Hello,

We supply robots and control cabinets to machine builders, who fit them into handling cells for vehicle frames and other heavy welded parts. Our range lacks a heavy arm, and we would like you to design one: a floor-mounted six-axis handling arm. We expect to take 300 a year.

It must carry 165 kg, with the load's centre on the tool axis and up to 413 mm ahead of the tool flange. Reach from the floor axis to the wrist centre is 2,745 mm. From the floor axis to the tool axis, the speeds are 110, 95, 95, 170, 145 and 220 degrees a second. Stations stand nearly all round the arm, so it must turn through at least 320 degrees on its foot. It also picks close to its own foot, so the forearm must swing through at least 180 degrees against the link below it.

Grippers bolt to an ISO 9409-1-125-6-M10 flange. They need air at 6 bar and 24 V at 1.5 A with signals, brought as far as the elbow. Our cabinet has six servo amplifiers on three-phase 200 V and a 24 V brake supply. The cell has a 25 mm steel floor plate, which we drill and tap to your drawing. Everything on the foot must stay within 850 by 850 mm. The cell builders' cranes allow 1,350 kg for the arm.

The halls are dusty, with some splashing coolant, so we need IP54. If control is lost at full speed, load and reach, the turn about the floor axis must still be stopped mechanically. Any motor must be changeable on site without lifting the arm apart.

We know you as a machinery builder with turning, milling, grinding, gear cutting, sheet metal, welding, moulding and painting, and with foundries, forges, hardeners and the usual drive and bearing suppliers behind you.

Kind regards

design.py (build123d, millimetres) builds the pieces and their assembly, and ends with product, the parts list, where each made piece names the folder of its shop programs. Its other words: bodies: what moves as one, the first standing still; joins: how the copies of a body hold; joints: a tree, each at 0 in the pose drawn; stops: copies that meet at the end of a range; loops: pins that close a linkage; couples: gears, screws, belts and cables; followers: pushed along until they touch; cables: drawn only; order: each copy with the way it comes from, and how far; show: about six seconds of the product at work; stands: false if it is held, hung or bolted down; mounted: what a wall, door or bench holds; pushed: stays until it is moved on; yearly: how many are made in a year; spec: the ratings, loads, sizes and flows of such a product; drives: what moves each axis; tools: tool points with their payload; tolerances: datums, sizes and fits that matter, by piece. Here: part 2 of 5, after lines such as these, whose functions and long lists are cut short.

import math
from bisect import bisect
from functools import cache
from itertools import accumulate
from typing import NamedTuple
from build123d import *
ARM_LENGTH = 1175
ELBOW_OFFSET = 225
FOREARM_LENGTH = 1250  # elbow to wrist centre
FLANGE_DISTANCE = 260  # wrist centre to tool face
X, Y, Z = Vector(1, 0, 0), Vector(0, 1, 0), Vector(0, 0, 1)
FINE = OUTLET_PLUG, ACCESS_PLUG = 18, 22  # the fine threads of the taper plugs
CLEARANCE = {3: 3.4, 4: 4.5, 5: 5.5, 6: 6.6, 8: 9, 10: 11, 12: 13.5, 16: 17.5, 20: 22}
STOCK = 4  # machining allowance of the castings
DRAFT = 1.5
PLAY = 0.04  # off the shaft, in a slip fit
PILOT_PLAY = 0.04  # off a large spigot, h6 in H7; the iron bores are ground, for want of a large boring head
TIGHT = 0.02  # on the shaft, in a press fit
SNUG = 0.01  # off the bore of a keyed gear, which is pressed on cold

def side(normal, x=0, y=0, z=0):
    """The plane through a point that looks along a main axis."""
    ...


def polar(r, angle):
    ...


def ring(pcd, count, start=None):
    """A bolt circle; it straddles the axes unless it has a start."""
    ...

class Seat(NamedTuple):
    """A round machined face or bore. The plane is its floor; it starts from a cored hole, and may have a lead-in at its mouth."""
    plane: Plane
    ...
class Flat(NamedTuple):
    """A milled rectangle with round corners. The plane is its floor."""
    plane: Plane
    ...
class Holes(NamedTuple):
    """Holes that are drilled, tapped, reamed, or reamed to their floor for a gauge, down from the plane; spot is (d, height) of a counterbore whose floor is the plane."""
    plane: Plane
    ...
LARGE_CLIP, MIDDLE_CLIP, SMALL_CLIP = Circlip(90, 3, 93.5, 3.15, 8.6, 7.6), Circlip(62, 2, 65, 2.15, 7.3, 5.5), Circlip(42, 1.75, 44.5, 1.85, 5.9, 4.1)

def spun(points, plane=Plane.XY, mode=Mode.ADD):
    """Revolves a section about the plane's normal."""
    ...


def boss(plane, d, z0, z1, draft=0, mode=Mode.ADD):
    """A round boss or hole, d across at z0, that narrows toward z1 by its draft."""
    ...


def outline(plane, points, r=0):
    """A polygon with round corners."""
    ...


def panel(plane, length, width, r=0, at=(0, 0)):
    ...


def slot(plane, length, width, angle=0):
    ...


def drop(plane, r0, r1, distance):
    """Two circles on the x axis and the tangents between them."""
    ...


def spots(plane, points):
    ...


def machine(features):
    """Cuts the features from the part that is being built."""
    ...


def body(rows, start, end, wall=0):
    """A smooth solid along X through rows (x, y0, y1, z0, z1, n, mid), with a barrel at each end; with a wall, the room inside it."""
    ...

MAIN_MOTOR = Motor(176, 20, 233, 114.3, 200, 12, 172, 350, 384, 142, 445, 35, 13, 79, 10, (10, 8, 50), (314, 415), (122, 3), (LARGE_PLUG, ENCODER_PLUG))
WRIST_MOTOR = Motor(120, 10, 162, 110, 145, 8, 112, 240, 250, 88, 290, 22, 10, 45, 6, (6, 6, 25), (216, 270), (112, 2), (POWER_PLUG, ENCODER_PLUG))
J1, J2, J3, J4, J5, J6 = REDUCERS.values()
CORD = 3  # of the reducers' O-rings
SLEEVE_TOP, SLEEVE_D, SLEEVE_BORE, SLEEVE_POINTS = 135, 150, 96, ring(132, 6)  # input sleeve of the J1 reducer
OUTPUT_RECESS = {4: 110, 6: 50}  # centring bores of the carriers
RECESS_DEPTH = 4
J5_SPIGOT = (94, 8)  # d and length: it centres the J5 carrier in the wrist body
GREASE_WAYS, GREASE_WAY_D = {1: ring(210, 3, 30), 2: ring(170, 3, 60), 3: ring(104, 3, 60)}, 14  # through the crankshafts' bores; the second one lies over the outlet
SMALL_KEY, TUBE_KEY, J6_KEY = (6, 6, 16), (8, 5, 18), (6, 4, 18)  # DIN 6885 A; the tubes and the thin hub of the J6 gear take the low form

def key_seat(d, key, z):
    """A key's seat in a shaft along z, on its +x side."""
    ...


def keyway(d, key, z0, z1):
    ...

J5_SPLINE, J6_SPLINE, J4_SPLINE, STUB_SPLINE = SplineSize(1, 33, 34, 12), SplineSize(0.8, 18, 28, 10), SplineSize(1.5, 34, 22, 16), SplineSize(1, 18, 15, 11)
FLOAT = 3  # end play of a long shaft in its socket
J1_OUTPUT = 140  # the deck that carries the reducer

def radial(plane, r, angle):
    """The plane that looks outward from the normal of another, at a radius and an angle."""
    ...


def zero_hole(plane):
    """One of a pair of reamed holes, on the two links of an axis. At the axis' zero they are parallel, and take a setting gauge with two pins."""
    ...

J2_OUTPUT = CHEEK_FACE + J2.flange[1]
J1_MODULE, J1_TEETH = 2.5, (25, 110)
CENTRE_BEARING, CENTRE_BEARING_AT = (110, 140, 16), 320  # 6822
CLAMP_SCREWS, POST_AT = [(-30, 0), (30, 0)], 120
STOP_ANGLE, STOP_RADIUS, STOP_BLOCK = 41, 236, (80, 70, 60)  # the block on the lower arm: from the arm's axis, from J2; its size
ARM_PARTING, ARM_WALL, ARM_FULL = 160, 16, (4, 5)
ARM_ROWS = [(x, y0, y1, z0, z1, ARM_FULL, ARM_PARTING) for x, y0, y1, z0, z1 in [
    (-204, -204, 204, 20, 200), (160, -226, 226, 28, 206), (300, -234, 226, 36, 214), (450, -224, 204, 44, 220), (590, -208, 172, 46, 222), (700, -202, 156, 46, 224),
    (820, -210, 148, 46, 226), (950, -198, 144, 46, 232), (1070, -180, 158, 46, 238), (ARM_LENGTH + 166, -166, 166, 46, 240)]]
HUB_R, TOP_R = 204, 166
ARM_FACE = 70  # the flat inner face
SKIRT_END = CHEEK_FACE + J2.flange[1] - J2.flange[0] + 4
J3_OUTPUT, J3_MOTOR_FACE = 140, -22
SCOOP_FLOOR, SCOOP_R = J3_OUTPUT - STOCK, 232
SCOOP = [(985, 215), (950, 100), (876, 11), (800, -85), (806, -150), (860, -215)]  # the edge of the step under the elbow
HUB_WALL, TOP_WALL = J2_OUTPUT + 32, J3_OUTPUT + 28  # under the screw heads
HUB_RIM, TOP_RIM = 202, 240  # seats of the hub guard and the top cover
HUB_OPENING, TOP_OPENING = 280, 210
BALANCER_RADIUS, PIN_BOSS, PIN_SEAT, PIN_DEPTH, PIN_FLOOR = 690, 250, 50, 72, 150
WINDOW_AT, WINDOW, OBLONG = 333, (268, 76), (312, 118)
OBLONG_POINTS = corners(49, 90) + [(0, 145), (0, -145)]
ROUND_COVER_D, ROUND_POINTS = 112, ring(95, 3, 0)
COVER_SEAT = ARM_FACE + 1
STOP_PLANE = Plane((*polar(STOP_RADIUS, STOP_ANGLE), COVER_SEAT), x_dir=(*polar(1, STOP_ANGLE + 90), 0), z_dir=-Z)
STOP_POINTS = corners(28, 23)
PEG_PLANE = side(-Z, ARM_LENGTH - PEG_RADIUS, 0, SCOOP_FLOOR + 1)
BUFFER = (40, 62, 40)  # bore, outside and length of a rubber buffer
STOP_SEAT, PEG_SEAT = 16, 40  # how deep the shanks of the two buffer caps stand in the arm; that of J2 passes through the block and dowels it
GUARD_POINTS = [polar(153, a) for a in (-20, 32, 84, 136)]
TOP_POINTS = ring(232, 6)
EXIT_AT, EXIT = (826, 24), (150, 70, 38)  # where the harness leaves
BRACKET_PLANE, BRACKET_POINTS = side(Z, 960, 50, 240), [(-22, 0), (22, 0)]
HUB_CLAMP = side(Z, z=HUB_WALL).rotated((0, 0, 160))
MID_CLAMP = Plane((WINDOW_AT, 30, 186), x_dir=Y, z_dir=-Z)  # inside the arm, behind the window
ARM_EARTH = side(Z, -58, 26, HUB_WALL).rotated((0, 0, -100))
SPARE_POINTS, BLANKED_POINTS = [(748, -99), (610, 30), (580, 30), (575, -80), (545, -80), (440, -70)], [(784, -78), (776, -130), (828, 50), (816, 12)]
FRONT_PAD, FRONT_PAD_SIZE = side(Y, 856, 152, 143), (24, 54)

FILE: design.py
TYPE_PLATE, TYPE_PLATE_AT, TYPE_PLATE_POINTS = (20, 100, 1), side(-Z, 408, -8, ARM_FACE), [(0, 44), (0, -44)]  # its screws
ZERO_NOTCH = radial(side(Z, z=84), 191, 116)  # the floor of the notch in the hub's rim that takes the setting gauge
# Holes on J2 and J3 lead to the motors' end screws, so that a motor is changed with the arm in place
ACCESS_HOLES = [Holes(plane, [(0, 0)], ACCESS_PLUG, 36, "tap") for plane in (side(Z, z=HUB_WALL), side(Z, ARM_LENGTH, 0, TOP_WALL + STOCK))]
# Old grease leaves J2 and J3 on the output side, after it has passed through the reducer
ARM_OUTLETS = [Holes(side(Z, z=HUB_WALL), GREASE_WAYS[2][1:2], 10, 36, "tap"), Holes(side(Z, ARM_LENGTH, 0, TOP_WALL + 2), GREASE_WAYS[3][1:2], 10, 34, "tap", spot=(20, 3))]


def buffer_seat(face, depth):
    floor = face.offset(-depth)
    return [Seat(floor, BUFFER[0], depth + 1, mouth=depth), Holes(floor, [(0, 0)], 12, 22, "tap")]


ARM_WORK = [
    Seat(side(-Z, z=J2_OUTPUT), J2.carrier, STOCK + 1, mouth=STOCK),
    Holes(side(-Z, z=J2_OUTPUT), J2.out_points, CLEARANCE[J2.out_screw], HUB_WALL - J2_OUTPUT + 6),
    Holes(side(-Z, z=J2_OUTPUT), [J2.dowel[1]], J2.dowel[0], 12, "ream"),
    Seat(side(-Z, ARM_LENGTH, 0, J3_OUTPUT), J3.carrier, 5, mouth=STOCK),
    Holes(side(-Z, ARM_LENGTH, 0, J3_OUTPUT), J3.out_points, CLEARANCE[J3.out_screw], TOP_WALL - J3_OUTPUT + 6),
    Holes(side(-Z, ARM_LENGTH, 0, J3_OUTPUT), [J3.dowel[1]], J3.dowel[0], 12, "ream"),
    Flat(side(-Z, WINDOW_AT, 0, COVER_SEAT), OBLONG[1] + 2, OBLONG[0] + 2, 2, OBLONG[1] / 2 - 4),
    Holes(side(-Z, WINDOW_AT, 0, COVER_SEAT), OBLONG_POINTS, 5, 9, "tap"),
    Seat(side(-Z, BALANCER_RADIUS, 0, COVER_SEAT), ROUND_COVER_D + 2, 2, 60),
    Holes(side(-Z, BALANCER_RADIUS, 0, COVER_SEAT), ROUND_POINTS, 5, 9, "tap"),
    Holes(side(-Z, BALANCER_RADIUS, 0, PIN_FLOOR), [(0, 0)], CLEARANCE[16], PIN_BOSS - PIN_DEPTH - PIN_FLOOR + 2, spot=(32, 6)),
    Flat(STOP_PLANE, STOP_BLOCK[0] + 8, STOP_BLOCK[1] + 8, 2),
    Holes(STOP_PLANE, STOP_POINTS, 12, 21, "tap"),
    *buffer_seat(STOP_PLANE, STOP_SEAT),
    Seat(PEG_PLANE, BUFFER[1] + 4, 2),
    *buffer_seat(PEG_PLANE, PEG_SEAT),
    Holes(side(-Z, z=ARM_FACE), [(u, -v) for u, v in SPARE_POINTS], 8, 9, "tap"),
    Seat(side(Z, z=HUB_RIM), 346, STOCK + 1, HUB_OPENING - 10),
    Seat(side(Z, z=HUB_WALL), HUB_OPENING - 8, STOCK + 1),
    Holes(side(Z, z=HUB_RIM), GUARD_POINTS, 6, 12, "tap"),
    Holes(HUB_CLAMP, CLAMP_SCREWS, 6, 13, "tap"),
    Seat(side(Z, ARM_LENGTH, 0, TOP_RIM), 270, STOCK + 1, TOP_OPENING - 10),
    Seat(side(Z, ARM_LENGTH, 0, TOP_WALL), TOP_OPENING - 8, STOCK + 1, 130),
    Holes(side(Z, ARM_LENGTH, 0, TOP_RIM), TOP_POINTS, 5, 9, "tap"),
    Seat(side(Z, BALANCER_RADIUS, 0, PIN_BOSS), 120, STOCK + 1),
    Seat(side(Z, BALANCER_RADIUS, 0, PIN_BOSS - PIN_DEPTH), PIN_SEAT, PIN_DEPTH + 1, mouth=PIN_DEPTH),
    Flat(BRACKET_PLANE, 90, 60, STOCK + 1),
    Holes(BRACKET_PLANE, BRACKET_POINTS, 6, 13, "tap"),
    Holes(ARM_EARTH, [(0, 0)], 6, 13, "tap"),
    *ACCESS_HOLES,
    *ARM_OUTLETS,
]
BLANKED_HOLES = Holes(side(-Z, z=ARM_FACE), [(u, -v) for u, v in BLANKED_POINTS], 8, 12, "tap")
ARM_SIDE_HOLES = [Holes(MID_CLAMP, CLAMP_SCREWS, 6, 13, "tap"), Holes(FRONT_PAD, [(0, -15), (0, 15)], 8, 10, "tap", over=1), BLANKED_HOLES, Holes(TYPE_PLATE_AT, TYPE_PLATE_POINTS, 3, 7, "tap"),
                  zero_hole(ZERO_NOTCH), zero_hole(radial(side(Z, ARM_LENGTH, 0, ARM_PARTING - 6), TOP_R, -90))]


def scoop(wall=0):
    """What is cut from the inner side to let the elbow housing swing."""
    far = ARM_LENGTH + 300
    floor = [(ARM_LENGTH - math.sqrt((SCOOP_R + wall) ** 2 - y * y), y) for _, y in SCOOP]
    faces = []
    for z, edge in ((ARM_FACE - 10, [(x - 1.5 * wall, y) for x, y in SCOOP]), (SCOOP_FLOOR + wall, floor)):
        with BuildSketch(side(Z, z=z)) as shape:
            with BuildLine():
                Spline(*edge[::-1])
                Polyline(edge[0], (far, edge[0][1]), (far, edge[-1][1]), edge[-1])
            make_face()
        faces.append(shape.sketch)
    return loft(faces, ruled=True, mode=Mode.SUBTRACT)


@cache
def arm_outside():
    with BuildPart() as arm:
        add(body(ARM_ROWS, HUB_R, TOP_R))
        split(bisect_by=side(Z, z=ARM_FACE), keep=Keep.TOP)
        scoop()
        spun([(0, SKIRT_END), (384, SKIRT_END, 2), (392, ARM_PARTING - 20), (0, ARM_PARTING - 20)])
        spun([(0, SKIRT_END), (J2.pilot + 14, SKIRT_END), (J2.pilot + 10, J2_OUTPUT - STOCK), (0, J2_OUTPUT - STOCK)], mode=Mode.SUBTRACT)
        boss(side(Z), 344, ARM_PARTING, HUB_RIM + STOCK, 4)
        boss(side(Z, ARM_LENGTH), 268, ARM_PARTING + 30, TOP_RIM + STOCK, 4)
        boss(side(Z, BALANCER_RADIUS), 116, ARM_PARTING + 30, PIN_BOSS + STOCK, 6)
        extrude(panel(BRACKET_PLANE.offset(-24), 80, 50, 12), 24 + STOCK, taper=5)
        extrude(panel(FRONT_PAD, *FRONT_PAD_SIZE, 8), -18, taper=-5)
        extrude(panel(Plane(Location(ZERO_NOTCH) * Pos(SKIRT_END - ZERO_NOTCH.origin.Z, 0, 14) * Rot(0, 90, 0)), 29, 38, 3), 36, taper=1, mode=Mode.SUBTRACT)
    return arm.part


@cache
def arm_room():
    """The hollow of the arm with its four openings."""
    with BuildPart() as room:
        add(body(ARM_ROWS, HUB_R, TOP_R, ARM_WALL))
        split(bisect_by=side(Z, z=ARM_FACE + ARM_WALL), keep=Keep.TOP)
        scoop(ARM_WALL)
        boss(side(Z), 420, ARM_FACE, HUB_WALL + STOCK, 10, Mode.SUBTRACT)
        boss(side(Z, ARM_LENGTH), 250, SCOOP_FLOOR, TOP_WALL + STOCK, 20, Mode.SUBTRACT)
        boss(side(Z, BALANCER_RADIUS), 108, ARM_FACE, PIN_BOSS, mode=Mode.SUBTRACT)
        extrude(panel(STOP_PLANE, 100, 96, 20), -34, mode=Mode.SUBTRACT)
        boss(PEG_PLANE, 66, 0, -110, mode=Mode.SUBTRACT)
        extrude(panel(MID_CLAMP, 84, 34, 8), -30, mode=Mode.SUBTRACT)
        boss(side(Z), HUB_OPENING, HUB_WALL + STOCK, HUB_RIM + STOCK + 1)
        boss(side(Z, ARM_LENGTH), TOP_OPENING, TOP_WALL + STOCK, TOP_RIM + STOCK + 1)
        extrude(slot(side(Z, WINDOW_AT, 0, ARM_FACE - 1), *WINDOW, 90), ARM_WALL + 8)
        extrude(slot(side(Z, *EXIT_AT, ARM_PARTING + 30), *EXIT), 45)
    return room.part


def pin_pocket(mode=Mode.SUBTRACT):
    return boss(side(Z, BALANCER_RADIUS), 76, ARM_FACE, PIN_FLOOR - STOCK, 4, mode)


def make_lower_arm():
    with BuildPart() as arm:
        add(arm_outside())
        pin_pocket()
        add(arm_room(), mode=Mode.SUBTRACT)
        machine(ARM_WORK + ARM_SIDE_HOLES)
    return arm.part


# ---------------------------------------------------------------- elbow housing: origin on J3

J3_SEAT = J3_OUTPUT - J3.flange[1]
J3_HOUSING_D, J3_MOTOR_TURN = 322, 35
J3_MOTOR = side(Y, y=J3_MOTOR_FACE).rotated((0, J3_MOTOR_TURN, 0))
WRIST_MOTOR_FACE, GEAR_CASE_FRONT, GEAR_CASE_D, GEAR_CASE_LEFT, GEAR_CASE_UNDER = 22, 140, 330, 128, 100
WRIST_MODULE, WRIST_STAGES = 2, {4: (37, 100), 5: (45, 92), 6: (23, 37)}  # teeth of pinion and gear
SHAFT_DISTANCE, MOTOR_RISE = WRIST_MODULE * sum(WRIST_STAGES[4]) / 2, 62
MOTOR_SIDE = math.sqrt(SHAFT_DISTANCE**2 - MOTOR_RISE**2)
WRIST_MOTORS = {4: (-MOTOR_SIDE, -MOTOR_RISE), 5: (-MOTOR_SIDE, MOTOR_RISE), 6: (0, WRIST_MODULE * sum(WRIST_STAGES[6]) / 2)}  # y, z from the forearm's axis
J6_GEAR_AT, J5_GEAR_AT, J4_GEAR_AT, FACE, J6_FACE = 54, 77, 94, 14, 16  # along the forearm
GEAR_ROOM, GEAR_ROOM_D, GEAR_ROOM_STEP = (46, 128), 196, J4_GEAR_AT - 2  # back and front; ahead of the step it is bored for the J4 gear
# The walls ahead of the J4 and J5 pinions keep the forearm's screw holes blind. In each stands a pin for the pinion's bearing, bored in line with the motor's pilot
PINION_WALLS = {4: J4_GEAR_AT + FACE + 4, 5: J5_GEAR_AT + FACE + 4}
PIN_SHANK, PIN_JOURNAL = (16, 15), (20, 18)  # d and length
PIN_SEATS = {axis: (wall + 2, *WRIST_MOTORS[axis]) for axis, wall in PINION_WALLS.items()}
FOREARM_PILOT, FOREARM_POINTS, FOREARM_DOWEL = 212, ring(232, 16), (-116, 0)
BLOCK_FRONT, BLOCK_Z, BLOCK_RIGHT = 178, (-138, 62), -30
PAD_FRONT, BLOCK_PADS = BLOCK_FRONT + 5, [(-20, 58), (-108, 44)]  # height and size of the two raised pads for the user's fittings
LUG_FRONT, LUG_STARTS, LUG_END = 216, (BLOCK_RIGHT + 4, 0), 124
LUGS = [[(150, 4), (LUG_FRONT, 4), (LUG_FRONT, 46), (140, 72)], [(-96, 118), (-137, 171), (-102, 198), (-46, 140)]]  # the J3 buffer meets these
LOBE_PANELS = [(-30, 46), (18, 9), (34, 9), (50, 9)]  # height over the forearm's axis, and size: the sunk panel and the three flutes in the case's right side
ELBOW_CLAMP = Plane((92, GEAR_CASE_LEFT - 2, ELBOW_OFFSET + 66), x_dir=X, z_dir=Y)
JUNCTION_PLANE, JUNCTION_POINTS = side(Z, 36, -122, ELBOW_OFFSET + 124), [(0, -38), (0, 38)]


def on_forearm(normal, x, y=0, z=0):
    return side(normal, x, y, ELBOW_OFFSET + z)


OIL_LEVEL = 70  # over the forearm's axis
WRIST_MOTOR_POINTS = [(y + u, z + v) for y, z in WRIST_MOTORS.values() for u, v in WRIST_MOTOR.points]
ELBOW_PORTS = [Holes(side(-Y, y=J3_MOTOR_FACE), [polar(108, -J3_MOTOR_TURN), polar(108, 180 - J3_MOTOR_TURN)], 10, 32, "tap", spot=(20, 12)),
               Holes(on_forearm(-Y, 76, -MOTOR_SIDE - 65), [(0, OIL_LEVEL)], 10, 13, "tap", spot=(20, 4))]  # J3: grease in and air out; gear case: the oil's level
OIL_PORTS = Holes(on_forearm(X, GEAR_CASE_FRONT - 3), [(-166, -39), (-MOTOR_SIDE, -MOTOR_RISE - 48)], 10, 29, "tap", spot=(20, 6))  # oil in, and the drain
ELBOW_WORK = [
    Seat(side(Y, y=J3_SEAT), J3.flange_d + 3, STOCK + 1, J3.pilot - 20),
    Seat(side(Y, y=J3_OUTPUT - J3.length - 1), J3.pilot, 59, J3.pilot - 44, J3.length + 1 - J3.flange[1]),
    Holes(side(Y, y=J3_SEAT), J3.case_points, J3.case_screw, 20, "tap"),
    Flat(ELBOW_CLAMP, 76, 40, 4),
    Holes(ELBOW_CLAMP, CLAMP_SCREWS, 6, 12, "tap"),
    Flat(Plane(J3_MOTOR.origin, x_dir=J3_MOTOR.x_dir, z_dir=-Y), 182, 182, 40, 25),
    Seat(side(-Y, y=J3_MOTOR_FACE + 8), MAIN_MOTOR.pilot, 9, 90, 8),
    Holes(Plane(J3_MOTOR.origin, x_dir=J3_MOTOR.x_dir, z_dir=-Y), MAIN_MOTOR.points, MAIN_MOTOR.screw, 19, "tap"),
    Seat(on_forearm(X, GEAR_CASE_FRONT), 276, 10, FOREARM_PILOT - 20),
    Seat(on_forearm(X, GEAR_ROOM_STEP), FOREARM_PILOT, GEAR_CASE_FRONT - GEAR_ROOM_STEP + 1, GEAR_ROOM_D - 8, GEAR_CASE_FRONT - GEAR_ROOM_STEP),
    Holes(on_forearm(X, GEAR_CASE_FRONT), FOREARM_POINTS, 10, 18, "tap"),
    Holes(on_forearm(X, GEAR_CASE_FRONT), [FOREARM_DOWEL], 6, 9, "ream"),
    Holes(side(X, PAD_FRONT - 2), [(4, -4), (34, -4), (4, -36), (34, -36), (18, -108), (50, -108)], 8, 12, "tap", over=3),
    Holes(side(X, LUG_FRONT - 1), [(-14, 32), (16, 32)], 8, 10, "tap", over=2),
    Holes(side(-Y, y=BLOCK_RIGHT), [(128, -96)], 20, 24, "tap"),
    Flat(on_forearm(-X, WRIST_MOTOR_FACE, -MOTOR_SIDE), 144, 262, 10),
    Flat(on_forearm(-X, WRIST_MOTOR_FACE, 0, WRIST_MOTORS[6][1]), 144, 144, 10),
    *[Seat(on_forearm(-X, GEAR_ROOM[0] + 2, *at), WRIST_MOTOR.pilot, GEAR_ROOM[0] + 3 - WRIST_MOTOR_FACE, 90, GEAR_ROOM[0] + 2 - WRIST_MOTOR_FACE) for at in WRIST_MOTORS.values()],
    *[Seat(on_forearm(-X, *at), PIN_JOURNAL[0] + 12, 3) for at in PIN_SEATS.values()],
    *[Seat(on_forearm(-X, *at).offset(-PIN_SHANK[1] - 1), PIN_SHANK[0], PIN_SHANK[1] + 2, mouth=PIN_SHANK[1] + 1) for at in PIN_SEATS.values()],
    Holes(on_forearm(-X, WRIST_MOTOR_FACE), [(u, -v) for u, v in WRIST_MOTOR_POINTS], WRIST_MOTOR.screw, 14, "tap"),
    Flat(JUNCTION_PLANE.shift_origin((26, -128, ELBOW_OFFSET + 124)), 48, 130, 30),
    Holes(JUNCTION_PLANE, JUNCTION_POINTS, 5, 8, "tap"),
    *ELBOW_PORTS,
    OIL_PORTS,
]
ELBOW_ZERO = zero_hole(side(-X, -160, 30))


def parted(points, y0, y1, r=0):
    """A prism across the parting at y = 0, with draft toward both ends."""
    for y in (y0, y1):
        if y:
            way = Y if y > 0 else -Y
            extrude(outline(side(way), [(u, -v * way.Y) for u, v in points], r), abs(y), taper=DRAFT)


@cache
def gear_case():
    """The round case of the shaft gears and the two lobes of the pinions."""
    back, front, lobe = WRIST_MOTOR_FACE - STOCK, GEAR_CASE_FRONT + STOCK, 66
    with BuildPart() as case:
        spun([(0, 28), (190, 34), (250, 44), (GEAR_CASE_D, 62, 6), (GEAR_CASE_D, 116, 4), (272, 132), (268, front + 4), (0, front + 4)], on_forearm(X, 0))
        extrude(outline(side(X), [(-300, GEAR_CASE_UNDER + 8), (0, GEAR_CASE_UNDER), (GEAR_CASE_LEFT, GEAR_CASE_UNDER + 4), (GEAR_CASE_LEFT, 500), (-300, 500)]), 200, mode=Mode.INTERSECT)
        with BuildPart() as lobes:
            half = MOTOR_RISE + lobe
            extrude(outline(on_forearm(X, 30), [(0, half + 4), (-MOTOR_SIDE - lobe, half - 1), (-MOTOR_SIDE - lobe, 4 - half), (0, -half)]), 111)
            fillet(lobes.edges().filter_by(Axis.X).group_by(Axis.Y)[0], 56)
            fillet(lobes.faces().sort_by(Axis.X)[-1].edges().filter_by(lambda e: e.center().Y < -1), 6)
        extrude(outline(on_forearm(X, back - 4), [(66, 124), (0, 131), (-MOTOR_SIDE - 63, 126), (-MOTOR_SIDE - 63, -123), (0, -128), (66, -122)], 12), 40)
        extrude(outline(Plane.XY, [(back, 200), (back - 4, 0), (back, -200), (front - 8, -200), (front, -140), (front + 3, 0), (front, 140), (front - 8, 200)]), 500, mode=Mode.INTERSECT)
    return case.part


@cache
def elbow_outside():
    left, right = J3_SEAT + STOCK, J3_MOTOR_FACE - STOCK
    with BuildPart() as elbow:
        spun([(0, right), (J3_HOUSING_D - 4, right, 8), (J3_HOUSING_D, 0), (J3_HOUSING_D - 4, left, 3), (0, left)], side(Y))
        parted([(84, BLOCK_Z[0]), (BLOCK_FRONT, BLOCK_Z[0]), (BLOCK_FRONT, BLOCK_Z[1]), (134, BLOCK_Z[1] + 14), (130, 130), (84, 130)], BLOCK_RIGHT, left - 2, 8)
        for z, height in BLOCK_PADS:
            parted([(160, z - height / 2), (PAD_FRONT, z - height / 2), (PAD_FRONT, z + height / 2), (160, z + height / 2)], -10, 60, 3)
        for lug, y in zip(LUGS, LUG_STARTS):
            parted(lug, y, LUG_END, 6)
        add(gear_case())
        for z, height in LOBE_PANELS:
            extrude(panel(on_forearm(Y, 112, -MOTOR_SIDE - 67, z), 32, height, 3), 3.5, taper=20, mode=Mode.SUBTRACT)
    return elbow.part


@cache
def elbow_gear_room():
    """The oil bath of the wrist's gears."""
    back, front = GEAR_ROOM
    with BuildPart() as room:
        boss(on_forearm(X, 0), GEAR_ROOM_D, back, GEAR_CASE_FRONT)
        boss(on_forearm(X, 0), FOREARM_PILOT - 2 * STOCK, GEAR_ROOM_STEP + STOCK, GEAR_CASE_FRONT + 12)
        spun([(0, -60), (J3.pilot + 20, -60), (J3.pilot + 20, 56), (J3.flange_d + 24, 69), (J3.flange_d + 28, 130), (0, 130)], side(Y), Mode.SUBTRACT)  # the wall round the J3 reducer
        for axis, at in WRIST_MOTORS.items():
            boss(on_forearm(X, 0, *at), WRIST_MOTOR.pilot - 2 * STOCK, WRIST_MOTOR_FACE - 12, back + 1)
            boss(on_forearm(X, 0, *at), WRIST_MOTOR.pilot + 1, back, PINION_WALLS.get(axis, 66))
        with BuildPart():  # takes weight out of the case's thick crown
            boss(on_forearm(X, 0), GEAR_CASE_D - 54, 62, 108)
            extrude(panel(on_forearm(X, 0), 150, 180, 12, (30, 60)), front, mode=Mode.INTERSECT)
    return room.part


@cache
def elbow_hub_room():
    """The pocket of the J3 reducer, the way that its flange comes in, and the hollow of the front block."""
    floor = J3_OUTPUT - J3.length - 2
    with BuildPart() as room:
        spun([(0, J3_MOTOR_FACE - STOCK - 1), (104, J3_MOTOR_FACE - STOCK - 1), (104, floor - 1), (J3.pilot - 42, floor - 1), (J3.pilot - 30, floor + 6), (J3.pilot - 2 * STOCK, floor + 6),
              (J3.pilot - 2 * STOCK, J3_SEAT + STOCK - 1), (J3.flange_d + 9, J3_SEAT + STOCK - 1), (J3.flange_d + 13, GEAR_CASE_LEFT + 1), (0, GEAR_CASE_LEFT + 1)], side(Y))
        extrude(outline(side(-Y, y=34), [(60, -60), (96, BLOCK_Z[0] + 20), (BLOCK_FRONT - 20, BLOCK_Z[0] + 20), (BLOCK_FRONT - 20, BLOCK_Z[1] - 10), (60, BLOCK_Z[1] - 10)], 10), 22)
    return room.part


def make_elbow_housing():
    with BuildPart() as elbow:
        add(elbow_outside())
        add([elbow_gear_room(), elbow_hub_room()], mode=Mode.SUBTRACT)
        machine([*ELBOW_WORK, ELBOW_ZERO])
    return elbow.part


# ---------------------------------------------------------------- forearm: z runs from J3 toward the wrist, y is up

J4_OUTPUT = -235  # from the wrist centre
FOREARM_FRONT = FOREARM_LENGTH + J4_OUTPUT - J4.flange[1]
FOREARM_FLANGE, FOREARM_WALL = 260, 15
REAR_FLANGE, FRONT_FLANGE = GEAR_CASE_FRONT + 18, FOREARM_FRONT - 28  # the faces under the washers
HARD_WASHER = (10.5, 20, 2)
FOREARM_ROWS = [(204, REAR_FLANGE - 4), (203, 280), (182, 450), (163, 610), (154, 750), (160, 830), (194, FRONT_FLANGE + 4)]  # d, z
FOREARM_PADS, PAD_TOP = [300, 390], 110
SHAFT_BEARING, SHAFT_BEARING_AT = (55, 90, 18), 156  # 6011
J4_SOCKET = FOREARM_LENGTH + J4_OUTPUT - J4.length
FRONT_BEARING_AT = J4_SOCKET - J4_SPLINE.neck - SHAFT_BEARING[2] - 2  # a second 6011, free to slide, centres the shafts' front ends
SPIGOT_END, FOREARM_BORE = GEAR_CASE_FRONT - 10, 80
SPIGOT_GROOVE = (FOREARM_PILOT - 1.6 * CORD, SPIGOT_END + 3, SPIGOT_END + 7)  # for an O-ring

FOREARM_TURNING = [
    Seat(side(-Z, z=SPIGOT_END), FOREARM_PILOT + 20, 8, FOREARM_BORE - 6),
    Seat(side(-Z, z=GEAR_CASE_FRONT), FOREARM_FLANGE + 4, 11, FOREARM_PILOT - PILOT_PLAY),
    Seat(side(-Z, z=SHAFT_BEARING_AT + SHAFT_BEARING[2]), SHAFT_BEARING[1] - TIGHT, 45, FOREARM_BORE - 6, SHAFT_BEARING_AT + SHAFT_BEARING[2] - SPIGOT_END),
    Seat(side(Z, z=REAR_FLANGE), FOREARM_FLANGE + 4, 6, 210),
    Seat(side(Z, z=FOREARM_FRONT), J4.flange_d + 4, 8, FOREARM_BORE - 6),
    Seat(side(Z, z=FOREARM_FRONT - 12), J4.pilot, 13, FOREARM_BORE - 6, 12),
    Seat(side(-Z, z=FRONT_FLANGE), J4.flange_d + 4, 6, 202),
    Seat(side(-Z, z=SHAFT_BEARING_AT), LARGE_CLIP.groove, LARGE_CLIP.groove_width, FOREARM_BORE),
    Seat(side(Z, z=FRONT_BEARING_AT - FLOAT), SHAFT_BEARING[1] + TIGHT, 42, FOREARM_BORE - 6, FOREARM_FRONT - 12 - FRONT_BEARING_AT + FLOAT),
    Seat(side(Z, z=SPIGOT_GROOVE[1]), FOREARM_PILOT + 2, SPIGOT_GROOVE[2] - SPIGOT_GROOVE[1], SPIGOT_GROOVE[0]),
]
FOREARM_WORK = [
    Holes(side(-Z, z=GEAR_CASE_FRONT), FOREARM_POINTS, CLEARANCE[10], REAR_FLANGE - GEAR_CASE_FRONT + 1),
    Holes(side(-Z, z=GEAR_CASE_FRONT), [FOREARM_DOWEL], 6.1, 12),
    Holes(side(Z, z=FOREARM_FRONT), J4.case_points, CLEARANCE[J4.case_screw], FOREARM_FRONT - FRONT_FLANGE + 1),
    *[Holes(side(Y, y=PAD_TOP, z=z), [(-14, 0), (14, 0)], 8, 11, "tap") for z in FOREARM_PADS],
    zero_hole(side(Y, y=J4.flange_d / 2, z=FOREARM_FRONT - 14)),
]


def flowing(rows):
    """A round body about Z whose outline is a spline through rows of (d, z)."""
    with BuildSketch(Plane.XZ) as cut:
        with BuildLine():
            Spline(*[(d / 2, z) for d, z in rows])
            Polyline((rows[-1][0] / 2, rows[-1][1]), (0, rows[-1][1]), (0, rows[0][1]), (rows[0][0] / 2, rows[0][1]))
        make_face()
    return revolve(cut.sketch, Axis.Z)


@cache
def forearm_outside():
    with BuildPart() as forearm:
        flowing(FOREARM_ROWS)
        spun([(0, SPIGOT_END - 7), (FOREARM_PILOT + 8, SPIGOT_END - 3), (FOREARM_PILOT + 12, GEAR_CASE_FRONT - 5), (FOREARM_FLANGE, GEAR_CASE_FRONT - 3), (FOREARM_FLANGE, REAR_FLANGE + 2), (210, REAR_FLANGE + 4), (196, REAR_FLANGE + 20), (0, REAR_FLANGE + 20)])
        spun([(0, FRONT_FLANGE - 24), (170, FRONT_FLANGE - 24), (202, FRONT_FLANGE - 4), (J4.flange_d, FRONT_FLANGE - 2), (J4.flange_d, FOREARM_FRONT + 3), (0, FOREARM_FRONT + 7)])
        for z in FOREARM_PADS:
            extrude(panel(side(Y, y=78, z=z), 60, 36, 14), PAD_TOP - 78, taper=5)
    return forearm.part


@cache
def forearm_room():
    """The bore for the three shafts."""
    seat = SHAFT_BEARING_AT + SHAFT_BEARING[2]
    with BuildPart() as room:
        flowing([(d - 2 * FOREARM_WALL, z) for d, z in [(190, seat + 24), *FOREARM_ROWS[1:-1], (166, FRONT_BEARING_AT - 26)]])
        spun([(0, SPIGOT_END - 8), (FOREARM_BORE, SPIGOT_END - 8), (FOREARM_BORE, seat + 8), (140, seat + 12), (160, seat + 24), (0, seat + 24)])
        spun([(0, FRONT_BEARING_AT - 26), (136, FRONT_BEARING_AT - 26), (120, FRONT_BEARING_AT - 12), (FOREARM_BORE, FRONT_BEARING_AT - 9), (FOREARM_BORE, FOREARM_FRONT + 8), (0, FOREARM_FRONT + 8)])
    return room.part


def make_forearm():
    with BuildPart() as forearm:
        add(forearm_outside())
        add(forearm_room(), mode=Mode.SUBTRACT)
        machine(FOREARM_TURNING + FOREARM_WORK)
    return forearm.part


# ---------------------------------------------------------------- wrist body and swing housing: origin at the wrist centre

J5_OUTPUT, TRUNNION_FACE, NECK_D, NECK_FLANGE = 60, -58, 112, J4_OUTPUT + 20
NECK_BEARINGS = -50  # front of the two 6011
NOSE_D, CARTRIDGE_D, CARTRIDGE_FLANGE, CARTRIDGE_POINTS = 55, 80, 88, ring(67, 4)
WRIST_TURNING = [
    Seat(side(-X, J4_OUTPUT - RECESS_DEPTH + 0.5), 130, 8, 76),
    Seat(side(-X, J4_OUTPUT), J4.carrier + 4, 12, OUTPUT_RECESS[4] - PLAY),
    Seat(side(-X, NECK_BEARINGS), SHAFT_BEARING[1], 195, 76, NECK_BEARINGS - J4_OUTPUT + RECESS_DEPTH - 0.5),
]
WRIST_WORK = [
    Holes(side(-X, J4_OUTPUT), J4.out_points, J4.out_screw, 26, "tap"),
    Holes(side(-X, J4_OUTPUT), [J4.dowel[1]], J4.dowel[0], 9, "ream"),
    Seat(side(Y, y=J5_OUTPUT - 2), 180, 11, J5.carrier + 6),
    Seat(side(Y, y=J5_OUTPUT), J5.carrier + 8, 9, 76),
    Seat(side(Y, y=J5_OUTPUT - J5_SPIGOT[1] - 1), J5_SPIGOT[0], J5_SPIGOT[1] + 2, 76, J5_SPIGOT[1] + 1),
    Holes(side(Y, y=J5_OUTPUT), J5.out_points, J5.out_screw, 19, "tap"),
    Holes(side(Y, y=J5_OUTPUT), [J5.dowel[1]], J5.dowel[0], 9, "ream"),
    Seat(side(-Y, y=TRUNNION_FACE), 112, 8, 40),
    Seat(side(-Y, y=-30), NOSE_D, 29, 40, -30 - TRUNNION_FACE),
    Holes(side(-Y, y=TRUNNION_FACE), CARTRIDGE_POINTS, 6, 12, "tap"),
]
WRIST_ZEROS = [zero_hole(side(Z, J4_OUTPUT + 9, 0, J4.carrier / 2)), zero_hole(side(Z, 0, 40, 80))]


@cache
def wrist_outside():
    with BuildPart() as wrist:
        spun([(0, J4_OUTPUT - 10), (J4.carrier, J4_OUTPUT - 6), (J4.carrier, NECK_FLANGE - 1, 2), (NECK_D + 14, NECK_FLANGE + 1), (NECK_D, NECK_FLANGE + 12), (NECK_D, -44), (NECK_D - 24, -10), (0, -10)], side(X))
        spun([(0, TRUNNION_FACE - 6), (96, TRUNNION_FACE - 4), (102, -14), (128, 14), (160, 30), (160, J5_OUTPUT + 3), (0, J5_OUTPUT + 6)], side(Y))
    return wrist.part


@cache
def wrist_room():
    with BuildPart() as room:
        spun([(0, J4_OUTPUT - 11), (83, J4_OUTPUT - 11), (83, -26), (60, -16), (0, -16)], side(X))
        spun([(0, TRUNNION_FACE - 7), (NOSE_D - 7, TRUNNION_FACE - 7), (NOSE_D - 7, -36), (64, -34), (64, 12), (86, 24), (86, J5_OUTPUT + 7), (0, J5_OUTPUT + 7)], side(Y))
    return room.part


def make_wrist_body():
    with BuildPart() as wrist:
        add(wrist_outside())
        add(wrist_room(), mode=Mode.SUBTRACT)
        machine(WRIST_TURNING + WRIST_WORK + WRIST_ZEROS)
    return wrist.part


TRAIN_TEETH = (33, 35)  # cross shafts, idler
IDLER_AT = WRIST_MODULE * sum(TRAIN_TEETH) / 2
CROSS_AT = 2 * IDLER_AT
TOOL_FLANGE_THICKNESS = 18
J6_OUTPUT = FLANGE_DISTANCE - TOOL_FLANGE_THICKNESS
J5_SEAT, J6_SEAT, COVER_FACE, FORK_GAP = J5_OUTPUT + J5.flange[0], J6_OUTPUT - J6.flange[1], -96, 63
FORK_BEARING, FORK_BEARING_AT = (CARTRIDGE_D, 110, 16), -72  # 6916
FORK_SEAL = (CARTRIDGE_D, 100, 7)
GEAR_SIDE = (72, 61)  # radii of the gear side's outline
COVER_FRONT_ANGLE = 40  # the gear cover's two front screws stand between the screws of the J6 reducer's case
COVER_POINTS = [polar(64, a) for a in (90, 150, 210, 270)] + [(IDLER_AT, 58), (IDLER_AT, -58)] + [(CROSS_AT + u, v) for u, v in (polar(53, a) for a in (90, COVER_FRONT_ANGLE, -COVER_FRONT_ANGLE, -90))]
IDLER_SPIGOT = 12
SWING_PORT = Holes(side(Y, CROSS_AT, J5_SEAT + 3), [(0, 0)], 10, 12, "tap", spot=(20, 3))  # grease in, to the second mitre pair
SWING_WORK = [
    Seat(side(Y, y=J5_SEAT), J5.flange_d + 13, 8, J5.pilot - 14),
    Seat(side(Y, y=FORK_GAP - 4), J5.pilot, 34, J5.pilot - 14, J5_SEAT - FORK_GAP + 4),
    Holes(side(Y, y=J5_SEAT), J5.case_points, J5.case_screw, 19, "tap"),
    SWING_PORT,
    Holes(SWING_PORT.plane, SWING_PORT.points, 6, 41),
    Flat(side(-Y, 62, COVER_FACE), 330, 190, 8, 25),
    Seat(side(-Y, y=FORK_BEARING_AT), FORK_BEARING[1] - TIGHT, 25, 80, FORK_BEARING_AT - COVER_FACE),
    Seat(side(-Y, y=FORK_BEARING_AT + FORK_SEAL[2] + 1), FORK_SEAL[1], 9, 80),
    Seat(side(-Y, CROSS_AT, -87), CARTRIDGE_FLANGE + 1, 10, 64),
    Seat(side(-Y, CROSS_AT, TRUNNION_FACE), CARTRIDGE_D + 1, 30, 40),
    Seat(side(-Y, CROSS_AT, -30), NOSE_D, 29, 40, -30 - TRUNNION_FACE),
    Holes(side(-Y, CROSS_AT, TRUNNION_FACE), CARTRIDGE_POINTS, 6, 12, "tap"),
    Holes(side(-Y, IDLER_AT, COVER_FACE), [(0, 0)], IDLER_SPIGOT, 6, "ream"),
    Holes(side(-Y, IDLER_AT, COVER_FACE + 8), [(0, 0)], 6, 16, "tap"),
    Holes(side(-Y, y=COVER_FACE), COVER_POINTS, 5, 12, "tap"),
    Seat(side(X, J6_SEAT), 230, 8, J6.pilot - 14),
    Seat(side(X, J6_OUTPUT - J6.length - 1), J6.pilot, 23, 56, J6.length + 1 - J6.flange[1]),
    Holes(side(X, J6_SEAT), J6.case_points, J6.case_screw, 17, "tap"),
]
SWING_ZEROS = [zero_hole(side(Z, 0, 79, 115)), zero_hole(side(Z, J6_SEAT - 12, 0, 93))]


def fork_arm(sketch_of, inner, outer):
    """One arm of the fork, thickest at the parting, with draft on its inner and outer faces."""
    way, fall = math.copysign(1, outer), 120 * math.tan(math.radians(DRAFT))
    with BuildPart() as arm:
        extrude(sketch_of(side(Y)), outer)
        extrude(outline(side(X), [(inner, 0), (inner + way * fall, 120), (outer - way * fall, 120), (outer, 0), (outer - way * fall, -120), (inner + way * fall, -120)]), 300, both=True, mode=Mode.INTERSECT)
    return arm.part


@cache
def swing_outside():
    with BuildPart() as swing:
        add(fork_arm(lambda plane: drop(plane, 115, 58, CROSS_AT), FORK_GAP, J5_SEAT + 5))
        add(fork_arm(lambda plane: drop(plane, *GEAR_SIDE, CROSS_AT), 1 - FORK_GAP, COVER_FACE - 5))
        spun([(0, -70), (100, -70), (88, -50), (88, 50), (100, 70), (0, 70)], side(Y, CROSS_AT))
        spun([(0, CROSS_AT), (84, CROSS_AT), (110, CROSS_AT + 18), (186, J6_SEAT - 27), (188, J6_SEAT + 3), (0, J6_SEAT + 6)], side(X))
    return swing.part


@cache
def swing_rooms():
    """The bores of the fork, and the room of the second mitre pair."""
    floor = J6_OUTPUT - J6.length + STOCK - 1
    with BuildPart() as fork:
        spun([(0, COVER_FACE - 6), (92, COVER_FACE - 6), (92, 0), (J5.pilot - 7, FORK_GAP - 6), (J5.pilot - 7, J5_SEAT + 6), (0, J5_SEAT + 6)], side(Y))
    with BuildPart() as room:
        spun([(0, CROSS_AT - 20), (44, CROSS_AT - 20), (62, CROSS_AT - 8), (62, floor), (J6.pilot - 7, floor), (J6.pilot - 7, J6_SEAT + 7), (0, J6_SEAT + 7)], side(X))
        spun([(0, COVER_FACE - 6), (72, COVER_FACE - 6), (72, TRUNNION_FACE - STOCK), (NOSE_D - 7, TRUNNION_FACE - STOCK), (NOSE_D - 7, -36), (60, -34), (60, 4), (52, 56), (0, 56)], side(Y, CROSS_AT))
    return fork.part, room.part


def make_swing_housing():
    with BuildPart() as swing:
        add(swing_outside())
        add(swing_rooms(), mode=Mode.SUBTRACT)
        machine(SWING_WORK + SWING_ZEROS)
    return swing.part


# ---------------------------------------------------------------- cast covers: seat at z = 0

COVER_STOCK = 2
GEAR_COVER_RIM, GEAR_COVER_HEIGHT, GEAR_COVER_ROOM = 7, 33, 27
OUTLET_AT = (IDLER_AT / 2, 22)  # grease out, from both mitre pairs
GEAR_COVER_WORK = [
    Flat(side(-Z, 62), 330, 190, COVER_STOCK + 1, 25),
    Holes(side(Z, z=GEAR_COVER_RIM), COVER_POINTS, CLEARANCE[5], GEAR_COVER_RIM + 1, spot=(10, 3)),
    Holes(side(Z, z=GEAR_COVER_HEIGHT - COVER_STOCK), [OUTLET_AT], 10, 12, "tap", spot=(20, 3)),
]


@cache
def gear_cover_outside():
    with BuildPart() as cover:
        loft([drop(side(Z, z=z), GEAR_SIDE[0] - k, GEAR_SIDE[1] - k, CROSS_AT) for z, k in ((-COVER_STOCK, 0), (GEAR_COVER_RIM + COVER_STOCK, 0.5))])
        loft([drop(side(Z, z=z), 57 - k, 47 - k, CROSS_AT) for z, k in ((GEAR_COVER_RIM, 0), (GEAR_COVER_HEIGHT, 1.5))])
        fillet(cover.faces().sort_by(Axis.Z)[-1].edges(), 6)
    return cover.part


@cache
def gear_cover_room():
    with BuildPart() as room:
        loft([drop(side(Z, z=z), 51 - k, 41.5 - k, CROSS_AT) for z, k in ((-COVER_STOCK, 0), (GEAR_COVER_ROOM, 1.5))])
        fillet(room.faces().sort_by(Axis.Z)[-1].edges(), 3)
        boss(side(Z, *OUTLET_AT), 22, GEAR_COVER_ROOM + 1, GEAR_COVER_ROOM - 5, 10, Mode.SUBTRACT)
    return room.part


def make_gear_cover():
    with BuildPart() as cover:
        add(gear_cover_outside())
        add(gear_cover_room(), mode=Mode.SUBTRACT)
        machine(GEAR_COVER_WORK)
    return cover.part


GUARD_D, GUARD_HEIGHT, GUARD_WALL, GUARD_OPEN, GUARD_SEAT = 340, 48, 6, (150, 325), 12
GUARD_WORK = [
    Seat(side(-Z), GUARD_D + 10, COVER_STOCK + 1, 270),
    Holes(side(Z, z=GUARD_SEAT), GUARD_POINTS, CLEARANCE[6], GUARD_SEAT + 1, spot=(12, GUARD_HEIGHT - GUARD_SEAT)),
]


@cache
def hub_guard_outside():
    with BuildPart() as guard:
        spun([(0, -COVER_STOCK), (GUARD_D, -COVER_STOCK), (GUARD_D - 2, GUARD_HEIGHT - 14), (GUARD_D - 12, GUARD_HEIGHT - 4), (GUARD_D - 34, GUARD_HEIGHT), (0, GUARD_HEIGHT)])
    return guard.part


@cache
def hub_guard_room():
    """The guard is a dish over the shoulder hub, open at the back where the harness comes in."""
    roof, (first, last) = GUARD_HEIGHT - GUARD_WALL, GUARD_OPEN
    with BuildPart() as room:
        spun([(0, -COVER_STOCK), (GUARD_D - 2 * GUARD_WALL, -COVER_STOCK), (GUARD_D - 2 * GUARD_WALL - 3, roof, 8), (0, roof)])
        extrude(outline(side(Z, z=-COVER_STOCK), [(0, 0), *(polar(200, first + (last - first) * k / 4) for k in range(5))]), roof - 6, taper=2)
        for place in spots(Plane.XY, GUARD_POINTS):
            boss(Plane(place), 27, roof + 1, -COVER_STOCK, 2, Mode.SUBTRACT)
    return room.part


def make_hub_guard():
    with BuildPart() as guard:
        add(hub_guard_outside())
        add(hub_guard_room(), mode=Mode.SUBTRACT)
        machine(GUARD_WORK)
    return guard.part




class Round(NamedTuple):
    """A turned piece about Z: its outside and its inside as (d, z[, chamfer]) from the low end up, thread reliefs (d, z0, z1), holes and key seats, and grooves (d, z0, z1) in its bore and round its outside."""
    outside: list
    inside: list = []
    reliefs: list = []
    work: list = []
    grooves: list = []
    necks: list = []


def turned(piece):
    inside = piece.inside or [(0, piece.outside[0][1]), (0, piece.outside[-1][1])]
    spun(piece.outside + inside[::-1])
    for d, z0, z1 in piece.reliefs + piece.necks:
        spun([(d, z0), (d + 10, z0), (d + 10, z1), (d, z1)], mode=Mode.SUBTRACT)
    for d, z0, z1 in piece.grooves:
        boss(Plane.XY, d, z0, z1, mode=Mode.SUBTRACT)
    machine(piece.work)


def make_round(piece):
    with BuildPart() as part:
        turned(piece)
    return part.part


PRESSURE_ANGLE, BACKLASH = math.radians(20), 0.04  # off each gear and each splined shaft: 0.08 in a mesh, 1.2 arcmin at the flange for the whole J6 train


class Teeth(NamedTuple):
    module: float
    count: int
    z0: float
    z1: float

    @property
    def tip(self):
        return self.module * (self.count + 2)


def half_gap(module, count, backlash, at):
    """Half the angle of a tooth gap at a radius."""
    r = module * count / 2
    base = r * math.cos(PRESSURE_ANGLE)
    involute = lambda angle: math.tan(angle) - angle
    return math.degrees(math.pi / 2 / count + backlash / 2 / r - involute(PRESSURE_ANGLE) + involute(math.acos(base / max(at, base))))


def flank(module, count, backlash):
    """Root, form, middle and tip of an involute flank as (r, half the gap's angle)."""
    r = module * count / 2
    root, tip = r - 1.25 * module, r + module
    form = max(r * math.cos(PRESSURE_ANGLE), root)
    return [(at, half_gap(module, count, backlash, at)) for at in (root, form, 0.55 * form + 0.45 * tip, tip)]


def socket_outline(spline):
    """The section of the broach for a splined socket, with a tooth on +x."""
    low, high, pitch = spline.minor / 2 - 0.1, spline.major / 2 + 0.2, 360 / spline.count
    rise = [(at, pitch / 2 - half_gap(spline.module, spline.count, 0, at)) for at in (low + (high - low) * share for share in (0, 0.28, 0.62, 1))]
    return [polar(at, k * pitch + sense * half) for k in range(spline.count) for sense in (-1, 1) for at, half in rise[::-sense]]


def spline_socket(spline, z0, z1):
    boss(Plane.XY, spline.minor, z0, z1, mode=Mode.SUBTRACT)
    extrude(outline(side(Z, z=z0), socket_outline(spline)), z1 - z0, mode=Mode.SUBTRACT)


def splined(spline, end, sense):
    """The teeth and the neck on a shaft's end; sense is the way in which the shaft runs on from there."""
    root = end + sense * spline.length
    return Teeth(spline.module, spline.count, *sorted((end, root))), (spline.neck_d, *sorted((root, root + sense * spline.neck)))


def gap_face(plane, points):
    """A tooth gap from one flank's (height, half width) points, open beyond the tip."""
    root, form, middle, tip = points
    over = (tip[0] + 0.6, tip[1] + 0.3)
    other = lambda p: (p[0], -p[1])
    with BuildSketch(plane) as gap:
        with BuildLine():
            Polyline(*([other(form)] if form != root else []), other(root), root, *([form] if form != root else []))
            ThreePointArc(form, middle, tip)
            Polyline(tip, over, other(over), other(tip))
            ThreePointArc(other(tip), other(middle), other(form))
        make_face()
    return gap.sketch


def cut_teeth(teeth):
    """Spur teeth, with a tooth on +x."""
    with BuildPart() as gap:
        extrude(gap_face(side(Z, z=teeth.z0), [polar(*p) for p in flank(teeth.module, teeth.count, BACKLASH)]), teeth.z1 - teeth.z0)
    add([Rot(0, 0, (k + 0.5) * 360 / teeth.count) * gap.part for k in range(teeth.count)], mode=Mode.SUBTRACT)


class Gear(NamedTuple):
    blank: Round
    teeth: Teeth
    keyway: tuple = ()  # bore, key, from, to


@cache
def make_gear(name):
    blank, teeth, way = GEARS[name]
    with BuildPart() as gear:
        turned(blank)
        cut_teeth(teeth)
        if way:
            keyway(*way)
    return gear.part


def wheel(teeth):
    return [(teeth.tip, teeth.z0, 0.4), (teeth.tip, teeth.z1, 0.4)]


def bore(d, z0, z1):
    return [(d, z0, 0.5), (d, z1, 0.5)]


JOURNAL, SMALL_BEARING = 20, (20, 42, 12)  # 6004
MIDDLE_BEARING, STEADY = (35, 62, 14), (17, 35, 10)  # 6007, 6003
J4_JOURNAL, J5_JOURNAL = SHAFT_BEARING[0], MIDDLE_BEARING[0]
J4_TUBE, J5_TUBE, J6_BAR = (60, 42), (38, 25), 22
STUB = STUB_SPLINE.length + STUB_SPLINE.neck + 10  # with the seat that centres it
SHIM = 0.5  # behind each mitre gear, picked from 0.3 to 0.7 to set its apex
SMALL_BEARING_AT, MIDDLE_BEARING_AT = 81, 117  # along the forearm
# Lip seals on the hubs of the three gears keep the oil in the elbow, and two on the mitre shafts keep the grease in the wrist
SEALS = {"J4 gear seal": (70, 90, 10), "J5 gear seal": (48, 62, 8), "J6 gear seal": (30, 42, 7), "J5 mitre seal": (50, 80, 8), "J6 mitre seal": (STEADY[0], 37, 7)}
J4_LAND, J5_LAND, J6_LAND, J5_SHANK, J6_SHANK = (size[0] for size in SEALS.values())
CENTRE_GEAR_AT = J1_OUTPUT + SLEEVE_TOP
CENTRE_SCREW_SEAT = 26
PINION_END = WRIST_MOTOR.shaft_end + 3  # where a wrist pinion's end washer lies
SPUR_FACE = (-115, -99)  # across the wrist
OUTER_BEARING_AT, INNER_BEARING_AT, IDLER_BEARING_AT = -95, -52, -113


SMALL_SEAT = SMALL_BEARING[1] - TIGHT  # N7, for the outer ring of a 6004
PINION_BORE = WRIST_MOTOR.shaft  # H6 on the motor's h6, 0 to 0.026 of play: it slides over the key, and the end screw clamps it to the shaft's shoulder


def wrist_pinion(count, front, width):
    """A pinion whose hub reaches from the motor's shoulder to its gear. Where the teeth lie beyond the motor's shaft, a 6004 under them takes their force."""
    teeth, start = Teeth(WRIST_MODULE, count, front - WRIST_MOTOR_FACE - width, front - WRIST_MOTOR_FACE), WRIST_MOTOR.shoulder
    hub, inside = 40, bore(PINION_BORE, start, PINION_END)
    if teeth.z0 > PINION_END:
        seat = teeth.z1 - SMALL_BEARING[2]
        hub, inside = 46, [*inside, (32, PINION_END), (32, seat - 1), (37, seat - 1), (37, seat), (SMALL_SEAT, seat), (SMALL_SEAT, teeth.z1, 0.5)]
    return Gear(Round([(hub, start, 1), (hub, teeth.z0), *wheel(teeth)], inside), teeth, (WRIST_MOTOR.shaft, WRIST_MOTOR.key, start, PINION_END))


def shaft_gear(count, length, hub, land, nose, journal, bearing, bearing_at, clip, collar=0):
    """A gear on a hollow shaft, with a land for its seal, and the seat and the circlip's groove for the next shaft's bearing; a collar carries the seat on behind the teeth."""
    teeth, seat = Teeth(WRIST_MODULE, count, 0, FACE), bearing_at + bearing[2]
    outside = [*([(hub, -collar, 0.5), (hub, 0)] if collar else []), *wheel(teeth), (hub, FACE), (hub, seat + 5, 0.5), (land, seat + 5), (land, length - 2, 1), (nose, length - 2), (nose, length, 0.5)]
    inside = [(bearing[1] - TIGHT, -collar, 0.5), (bearing[1] - TIGHT, seat), *bore(journal - SNUG, seat, length)]
    return Gear(Round(outside, inside, grooves=[(clip.groove, bearing_at - clip.groove_width, bearing_at)]), teeth, (journal, TUBE_KEY, seat, length))


CENTRE_TEETH = Teeth(J1_MODULE, J1_TEETH[1], 12, 40)
J1_PINION_TEETH = Teeth(J1_MODULE, J1_TEETH[0], 48, MAIN_MOTOR.shaft_end + 1)
J6_GEAR_TEETH = Teeth(WRIST_MODULE, WRIST_STAGES[6][1], 0, J6_FACE)
J6_HUB, SMALL_BORE = SMALL_BEARING_AT - J6_GEAR_AT, JOURNAL - SNUG
SPUR_TEETH, IDLER_TEETH = (Teeth(WRIST_MODULE, count, *SPUR_FACE) for count in TRAIN_TEETH)
CENTRE_SHOULDER, CENTRE_JOURNAL = CENTRE_BEARING_AT - CENTRE_GEAR_AT, CENTRE_BEARING[0] + TIGHT
GEARS = {
    "Centre gear": Gear(Round([(170, -4, 1), (170, CENTRE_TEETH.z0), *wheel(CENTRE_TEETH), (116, CENTRE_TEETH.z1), (116, CENTRE_SHOULDER), (CENTRE_JOURNAL, CENTRE_SHOULDER), (CENTRE_JOURNAL, CENTRE_SHOULDER + CENTRE_BEARING[2], 0.8)],
                              [(SLEEVE_D, -4, 0.8), (SLEEVE_D, 0), *bore(SLEEVE_BORE, 0, CENTRE_SHOULDER + CENTRE_BEARING[2])],
                              work=[Holes(side(Z, z=CENTRE_SCREW_SEAT), SLEEVE_POINTS, CLEARANCE[8], CENTRE_SCREW_SEAT + 1, spot=(14, 15))]), CENTRE_TEETH),
    "J1 pinion": Gear(Round([(54, MAIN_MOTOR.shoulder, 1), (54, J1_PINION_TEETH.z0), *wheel(J1_PINION_TEETH)], bore(MAIN_MOTOR.shaft, MAIN_MOTOR.shoulder, J1_PINION_TEETH.z1)),
                      J1_PINION_TEETH, (MAIN_MOTOR.shaft, MAIN_MOTOR.key, MAIN_MOTOR.shoulder, J1_PINION_TEETH.z1)),
    "J4 pinion": wrist_pinion(WRIST_STAGES[4][0], J4_GEAR_AT + FACE + 1, FACE + 2),
    "J5 pinion": wrist_pinion(WRIST_STAGES[5][0], J5_GEAR_AT + FACE + 1, FACE + 2),
    "J6 pinion": wrist_pinion(WRIST_STAGES[6][0], WRIST_MOTOR_FACE + PINION_END, J6_FACE + 2),
    "J4 gear": shaft_gear(WRIST_STAGES[4][1], SHAFT_BEARING_AT - J4_GEAR_AT, 78, J4_LAND, 66, J4_JOURNAL, MIDDLE_BEARING, MIDDLE_BEARING_AT - J4_GEAR_AT, MIDDLE_CLIP),
    "J5 gear": shaft_gear(WRIST_STAGES[5][1], MIDDLE_BEARING_AT - J5_GEAR_AT, 54, J5_LAND, 45, J5_JOURNAL, SMALL_BEARING, SMALL_BEARING_AT - J5_GEAR_AT, SMALL_CLIP, collar=6),
    "J6 gear": Gear(Round([*wheel(J6_GEAR_TEETH), (J6_LAND, J6_GEAR_TEETH.z1), (J6_LAND, J6_HUB, 1)], bore(SMALL_BORE, 0, J6_HUB)), J6_GEAR_TEETH, (JOURNAL, J6_KEY, 0, J6_HUB)),
    "Spur gear": Gear(Round([*wheel(SPUR_TEETH), (31, SPUR_FACE[1]), (31, OUTER_BEARING_AT, 0.5)], bore(SMALL_BORE, SPUR_FACE[0], OUTER_BEARING_AT)), SPUR_TEETH, (JOURNAL, SMALL_KEY, SPUR_FACE[0], OUTER_BEARING_AT)),
    "Idler gear": Gear(Round(wheel(IDLER_TEETH), [(37, SPUR_FACE[0], 0.5), (37, IDLER_BEARING_AT), (SMALL_SEAT, IDLER_BEARING_AT), (SMALL_SEAT, SPUR_FACE[1], 0.5)]), IDLER_TEETH),
}

# Mitre gears: the apex is the origin, the shank points to -z.
MITRE_MODULE, MITRE_FACE, LARGE_MITRE, SMALL_MITRE = 2.5, 11, 30, 20
NESTED_BEARINGS = -34  # front of the two 6004 in the J5 mitre shaft
J5_SOCKET, J6_SOCKET = -200, -185  # where the long shafts meet the wrist
J5_SEAL_AT, J6_SEAL_AT = -116, -80  # the shoulders behind the seals on the mitre shafts
LARGE_NUT, SMALL_NUT = (J4_JOURNAL, 2, 75, 11), (JOURNAL, 1, 32, 6)  # KM11, KM4: thread, pitch, outside, width
LARGE_NUT_AT, SMALL_NUT_AT = NECK_BEARINGS - 2 * SHAFT_BEARING[2], NESTED_BEARINGS - 2 * SMALL_BEARING[2]


def toe(count):
    """How far a tooth has shrunk at its inner end."""
    return 1 - MITRE_FACE / (MITRE_MODULE * count / math.sqrt(2))


def mitre_head(count, shoulder):
    """Back face, back cone and face cone; and the dish in front."""
    r, rise, small = MITRE_MODULE * count / 2, MITRE_MODULE / math.sqrt(2), toe(count)
    return ([(shoulder, -r - 4.5), (2 * r - 9, -r - 4.5), (2 * (r + rise), rise - r), (2 * small * (r + rise), small * (rise - r))],
            [(0, -small * r - 3.2), (2 * small * r - 6.4, -small * r - 3.2), (2 * small * (r + rise) - 0.6, small * (rise - r) - 0.3)])


def mitre_gap(count):
    """A gap's section at the heel, on the back cone's equivalent spur gear, and the pitch point that it is drawn from."""
    r = MITRE_MODULE * count / 2
    points = [polar(*p) for p in flank(MITRE_MODULE, count * math.sqrt(2), BACKLASH)]
    return [(u - r * math.sqrt(2), v) for u, v in points], Vector(r, 0, -r)


def end_tap(way, z, d):
    return Holes(side(Z * way, z=z), [(0, 0)], d, 2 * d + 5, "tap")


def stub_mitre(count, shoulder):
    """A mitre gear whose splined stub is screwed into a reducer's input."""
    head, dish = mitre_head(count, 30)
    end, (_, neck) = shoulder - STUB, splined(STUB_SPLINE, shoulder - STUB, 1)
    return Round([(STUB_SPLINE.major, end, 1), (STUB_SPLINE.major, neck[2]), (JOURNAL, neck[2] + 1), (JOURNAL, shoulder + SHIM), (30, shoulder + SHIM, 0.5), *head], [(0, end), *dish], work=[end_tap(-1, end, 6)], necks=[neck])


def cross_mitre(count, shoulder, end):
    head, dish = mitre_head(count, 30)
    return Round([(JOURNAL, end, 0.8), (JOURNAL, shoulder + SHIM), (30, shoulder + SHIM, 0.5), *head], [(0, end), *dish], work=[key_seat(JOURNAL, SMALL_KEY, end + 2 + SMALL_KEY[2] / 2), end_tap(-1, end, 6)])


def shaft_mitre(count, tail, nut, nut_at, shoulder_d, shoulder, inside=(), **more):
    head, dish = mitre_head(count, shoulder_d)
    d, pitch, _, width = nut
    start = nut_at - width - 2
    return Round([*tail, (tail[-1][0], start), (d, start, pitch), (d, shoulder + SHIM), (shoulder_d, shoulder + SHIM, 0.5), *head], [*inside, (inside[-1][0], dish[0][1], 0.5), *dish[1:]] if inside else [(0, tail[0][1]), *dish],
                 [(d - 1.5 * pitch, nut_at - 0.5, nut_at + 2 * pitch - 0.5)], **more)


J5_SOCKET_END, J6_TAIL, J6_INPUT_FACE = J5_SOCKET + J5_SPLINE.length + FLOAT, J6_SOCKET - J6_SPLINE.length, CROSS_AT - J6_OUTPUT + J6.length
J6_TAIL_TEETH, J6_NECK = splined(J6_SPLINE, J6_TAIL, 1)
J6_SEAL_BORE = SEALS["J6 mitre seal"][1]
STEADY_AT, STEADY_SEAT, STEADY_WAY = J5_SOCKET_END + 5, STEADY[1] - TIGHT, STEADY[1] + 0.5  # it carries the tail of the J6 mitre shaft, close behind the spline
MITRES = {
    "J5 mitre shaft": (LARGE_MITRE, shaft_mitre(LARGE_MITRE, [(J5_SHANK, J5_SOCKET, 1.5)], LARGE_NUT, LARGE_NUT_AT, 63, NECK_BEARINGS,
                       [(J5_SPLINE.minor, J5_SOCKET, 3), (J5_SPLINE.minor, STEADY_AT), (STEADY_SEAT, STEADY_AT), (STEADY_SEAT, STEADY_AT + STEADY[2]), (STEADY_WAY, STEADY_AT + STEADY[2] + 2),
                        (STEADY_WAY, J6_SEAL_AT), (J6_SEAL_BORE, J6_SEAL_AT), (J6_SEAL_BORE, SMALL_NUT_AT, 0.8), (SMALL_SEAT, SMALL_NUT_AT)],
                       grooves=[(37, J5_SOCKET_END - 2, J5_SOCKET_END + 2)])),  # the broach runs out in the groove
    "J6 mitre shaft": (SMALL_MITRE, shaft_mitre(SMALL_MITRE, [(J6_SPLINE.major, J6_TAIL, 2), (J6_SPLINE.major, J6_NECK[2]), (J6_SHANK, J6_NECK[2] + 2)], SMALL_NUT, SMALL_NUT_AT, 30, NESTED_BEARINGS, necks=[J6_NECK])),
    "J5 mitre gear": (LARGE_MITRE, stub_mitre(LARGE_MITRE, -J5_OUTPUT)),
    "J6 mitre gear": (SMALL_MITRE, stub_mitre(SMALL_MITRE, J6_INPUT_FACE)),
    "Cross shaft": (SMALL_MITRE, cross_mitre(SMALL_MITRE, INNER_BEARING_AT + SMALL_BEARING[2], SPUR_FACE[0] + 0.5)),
}
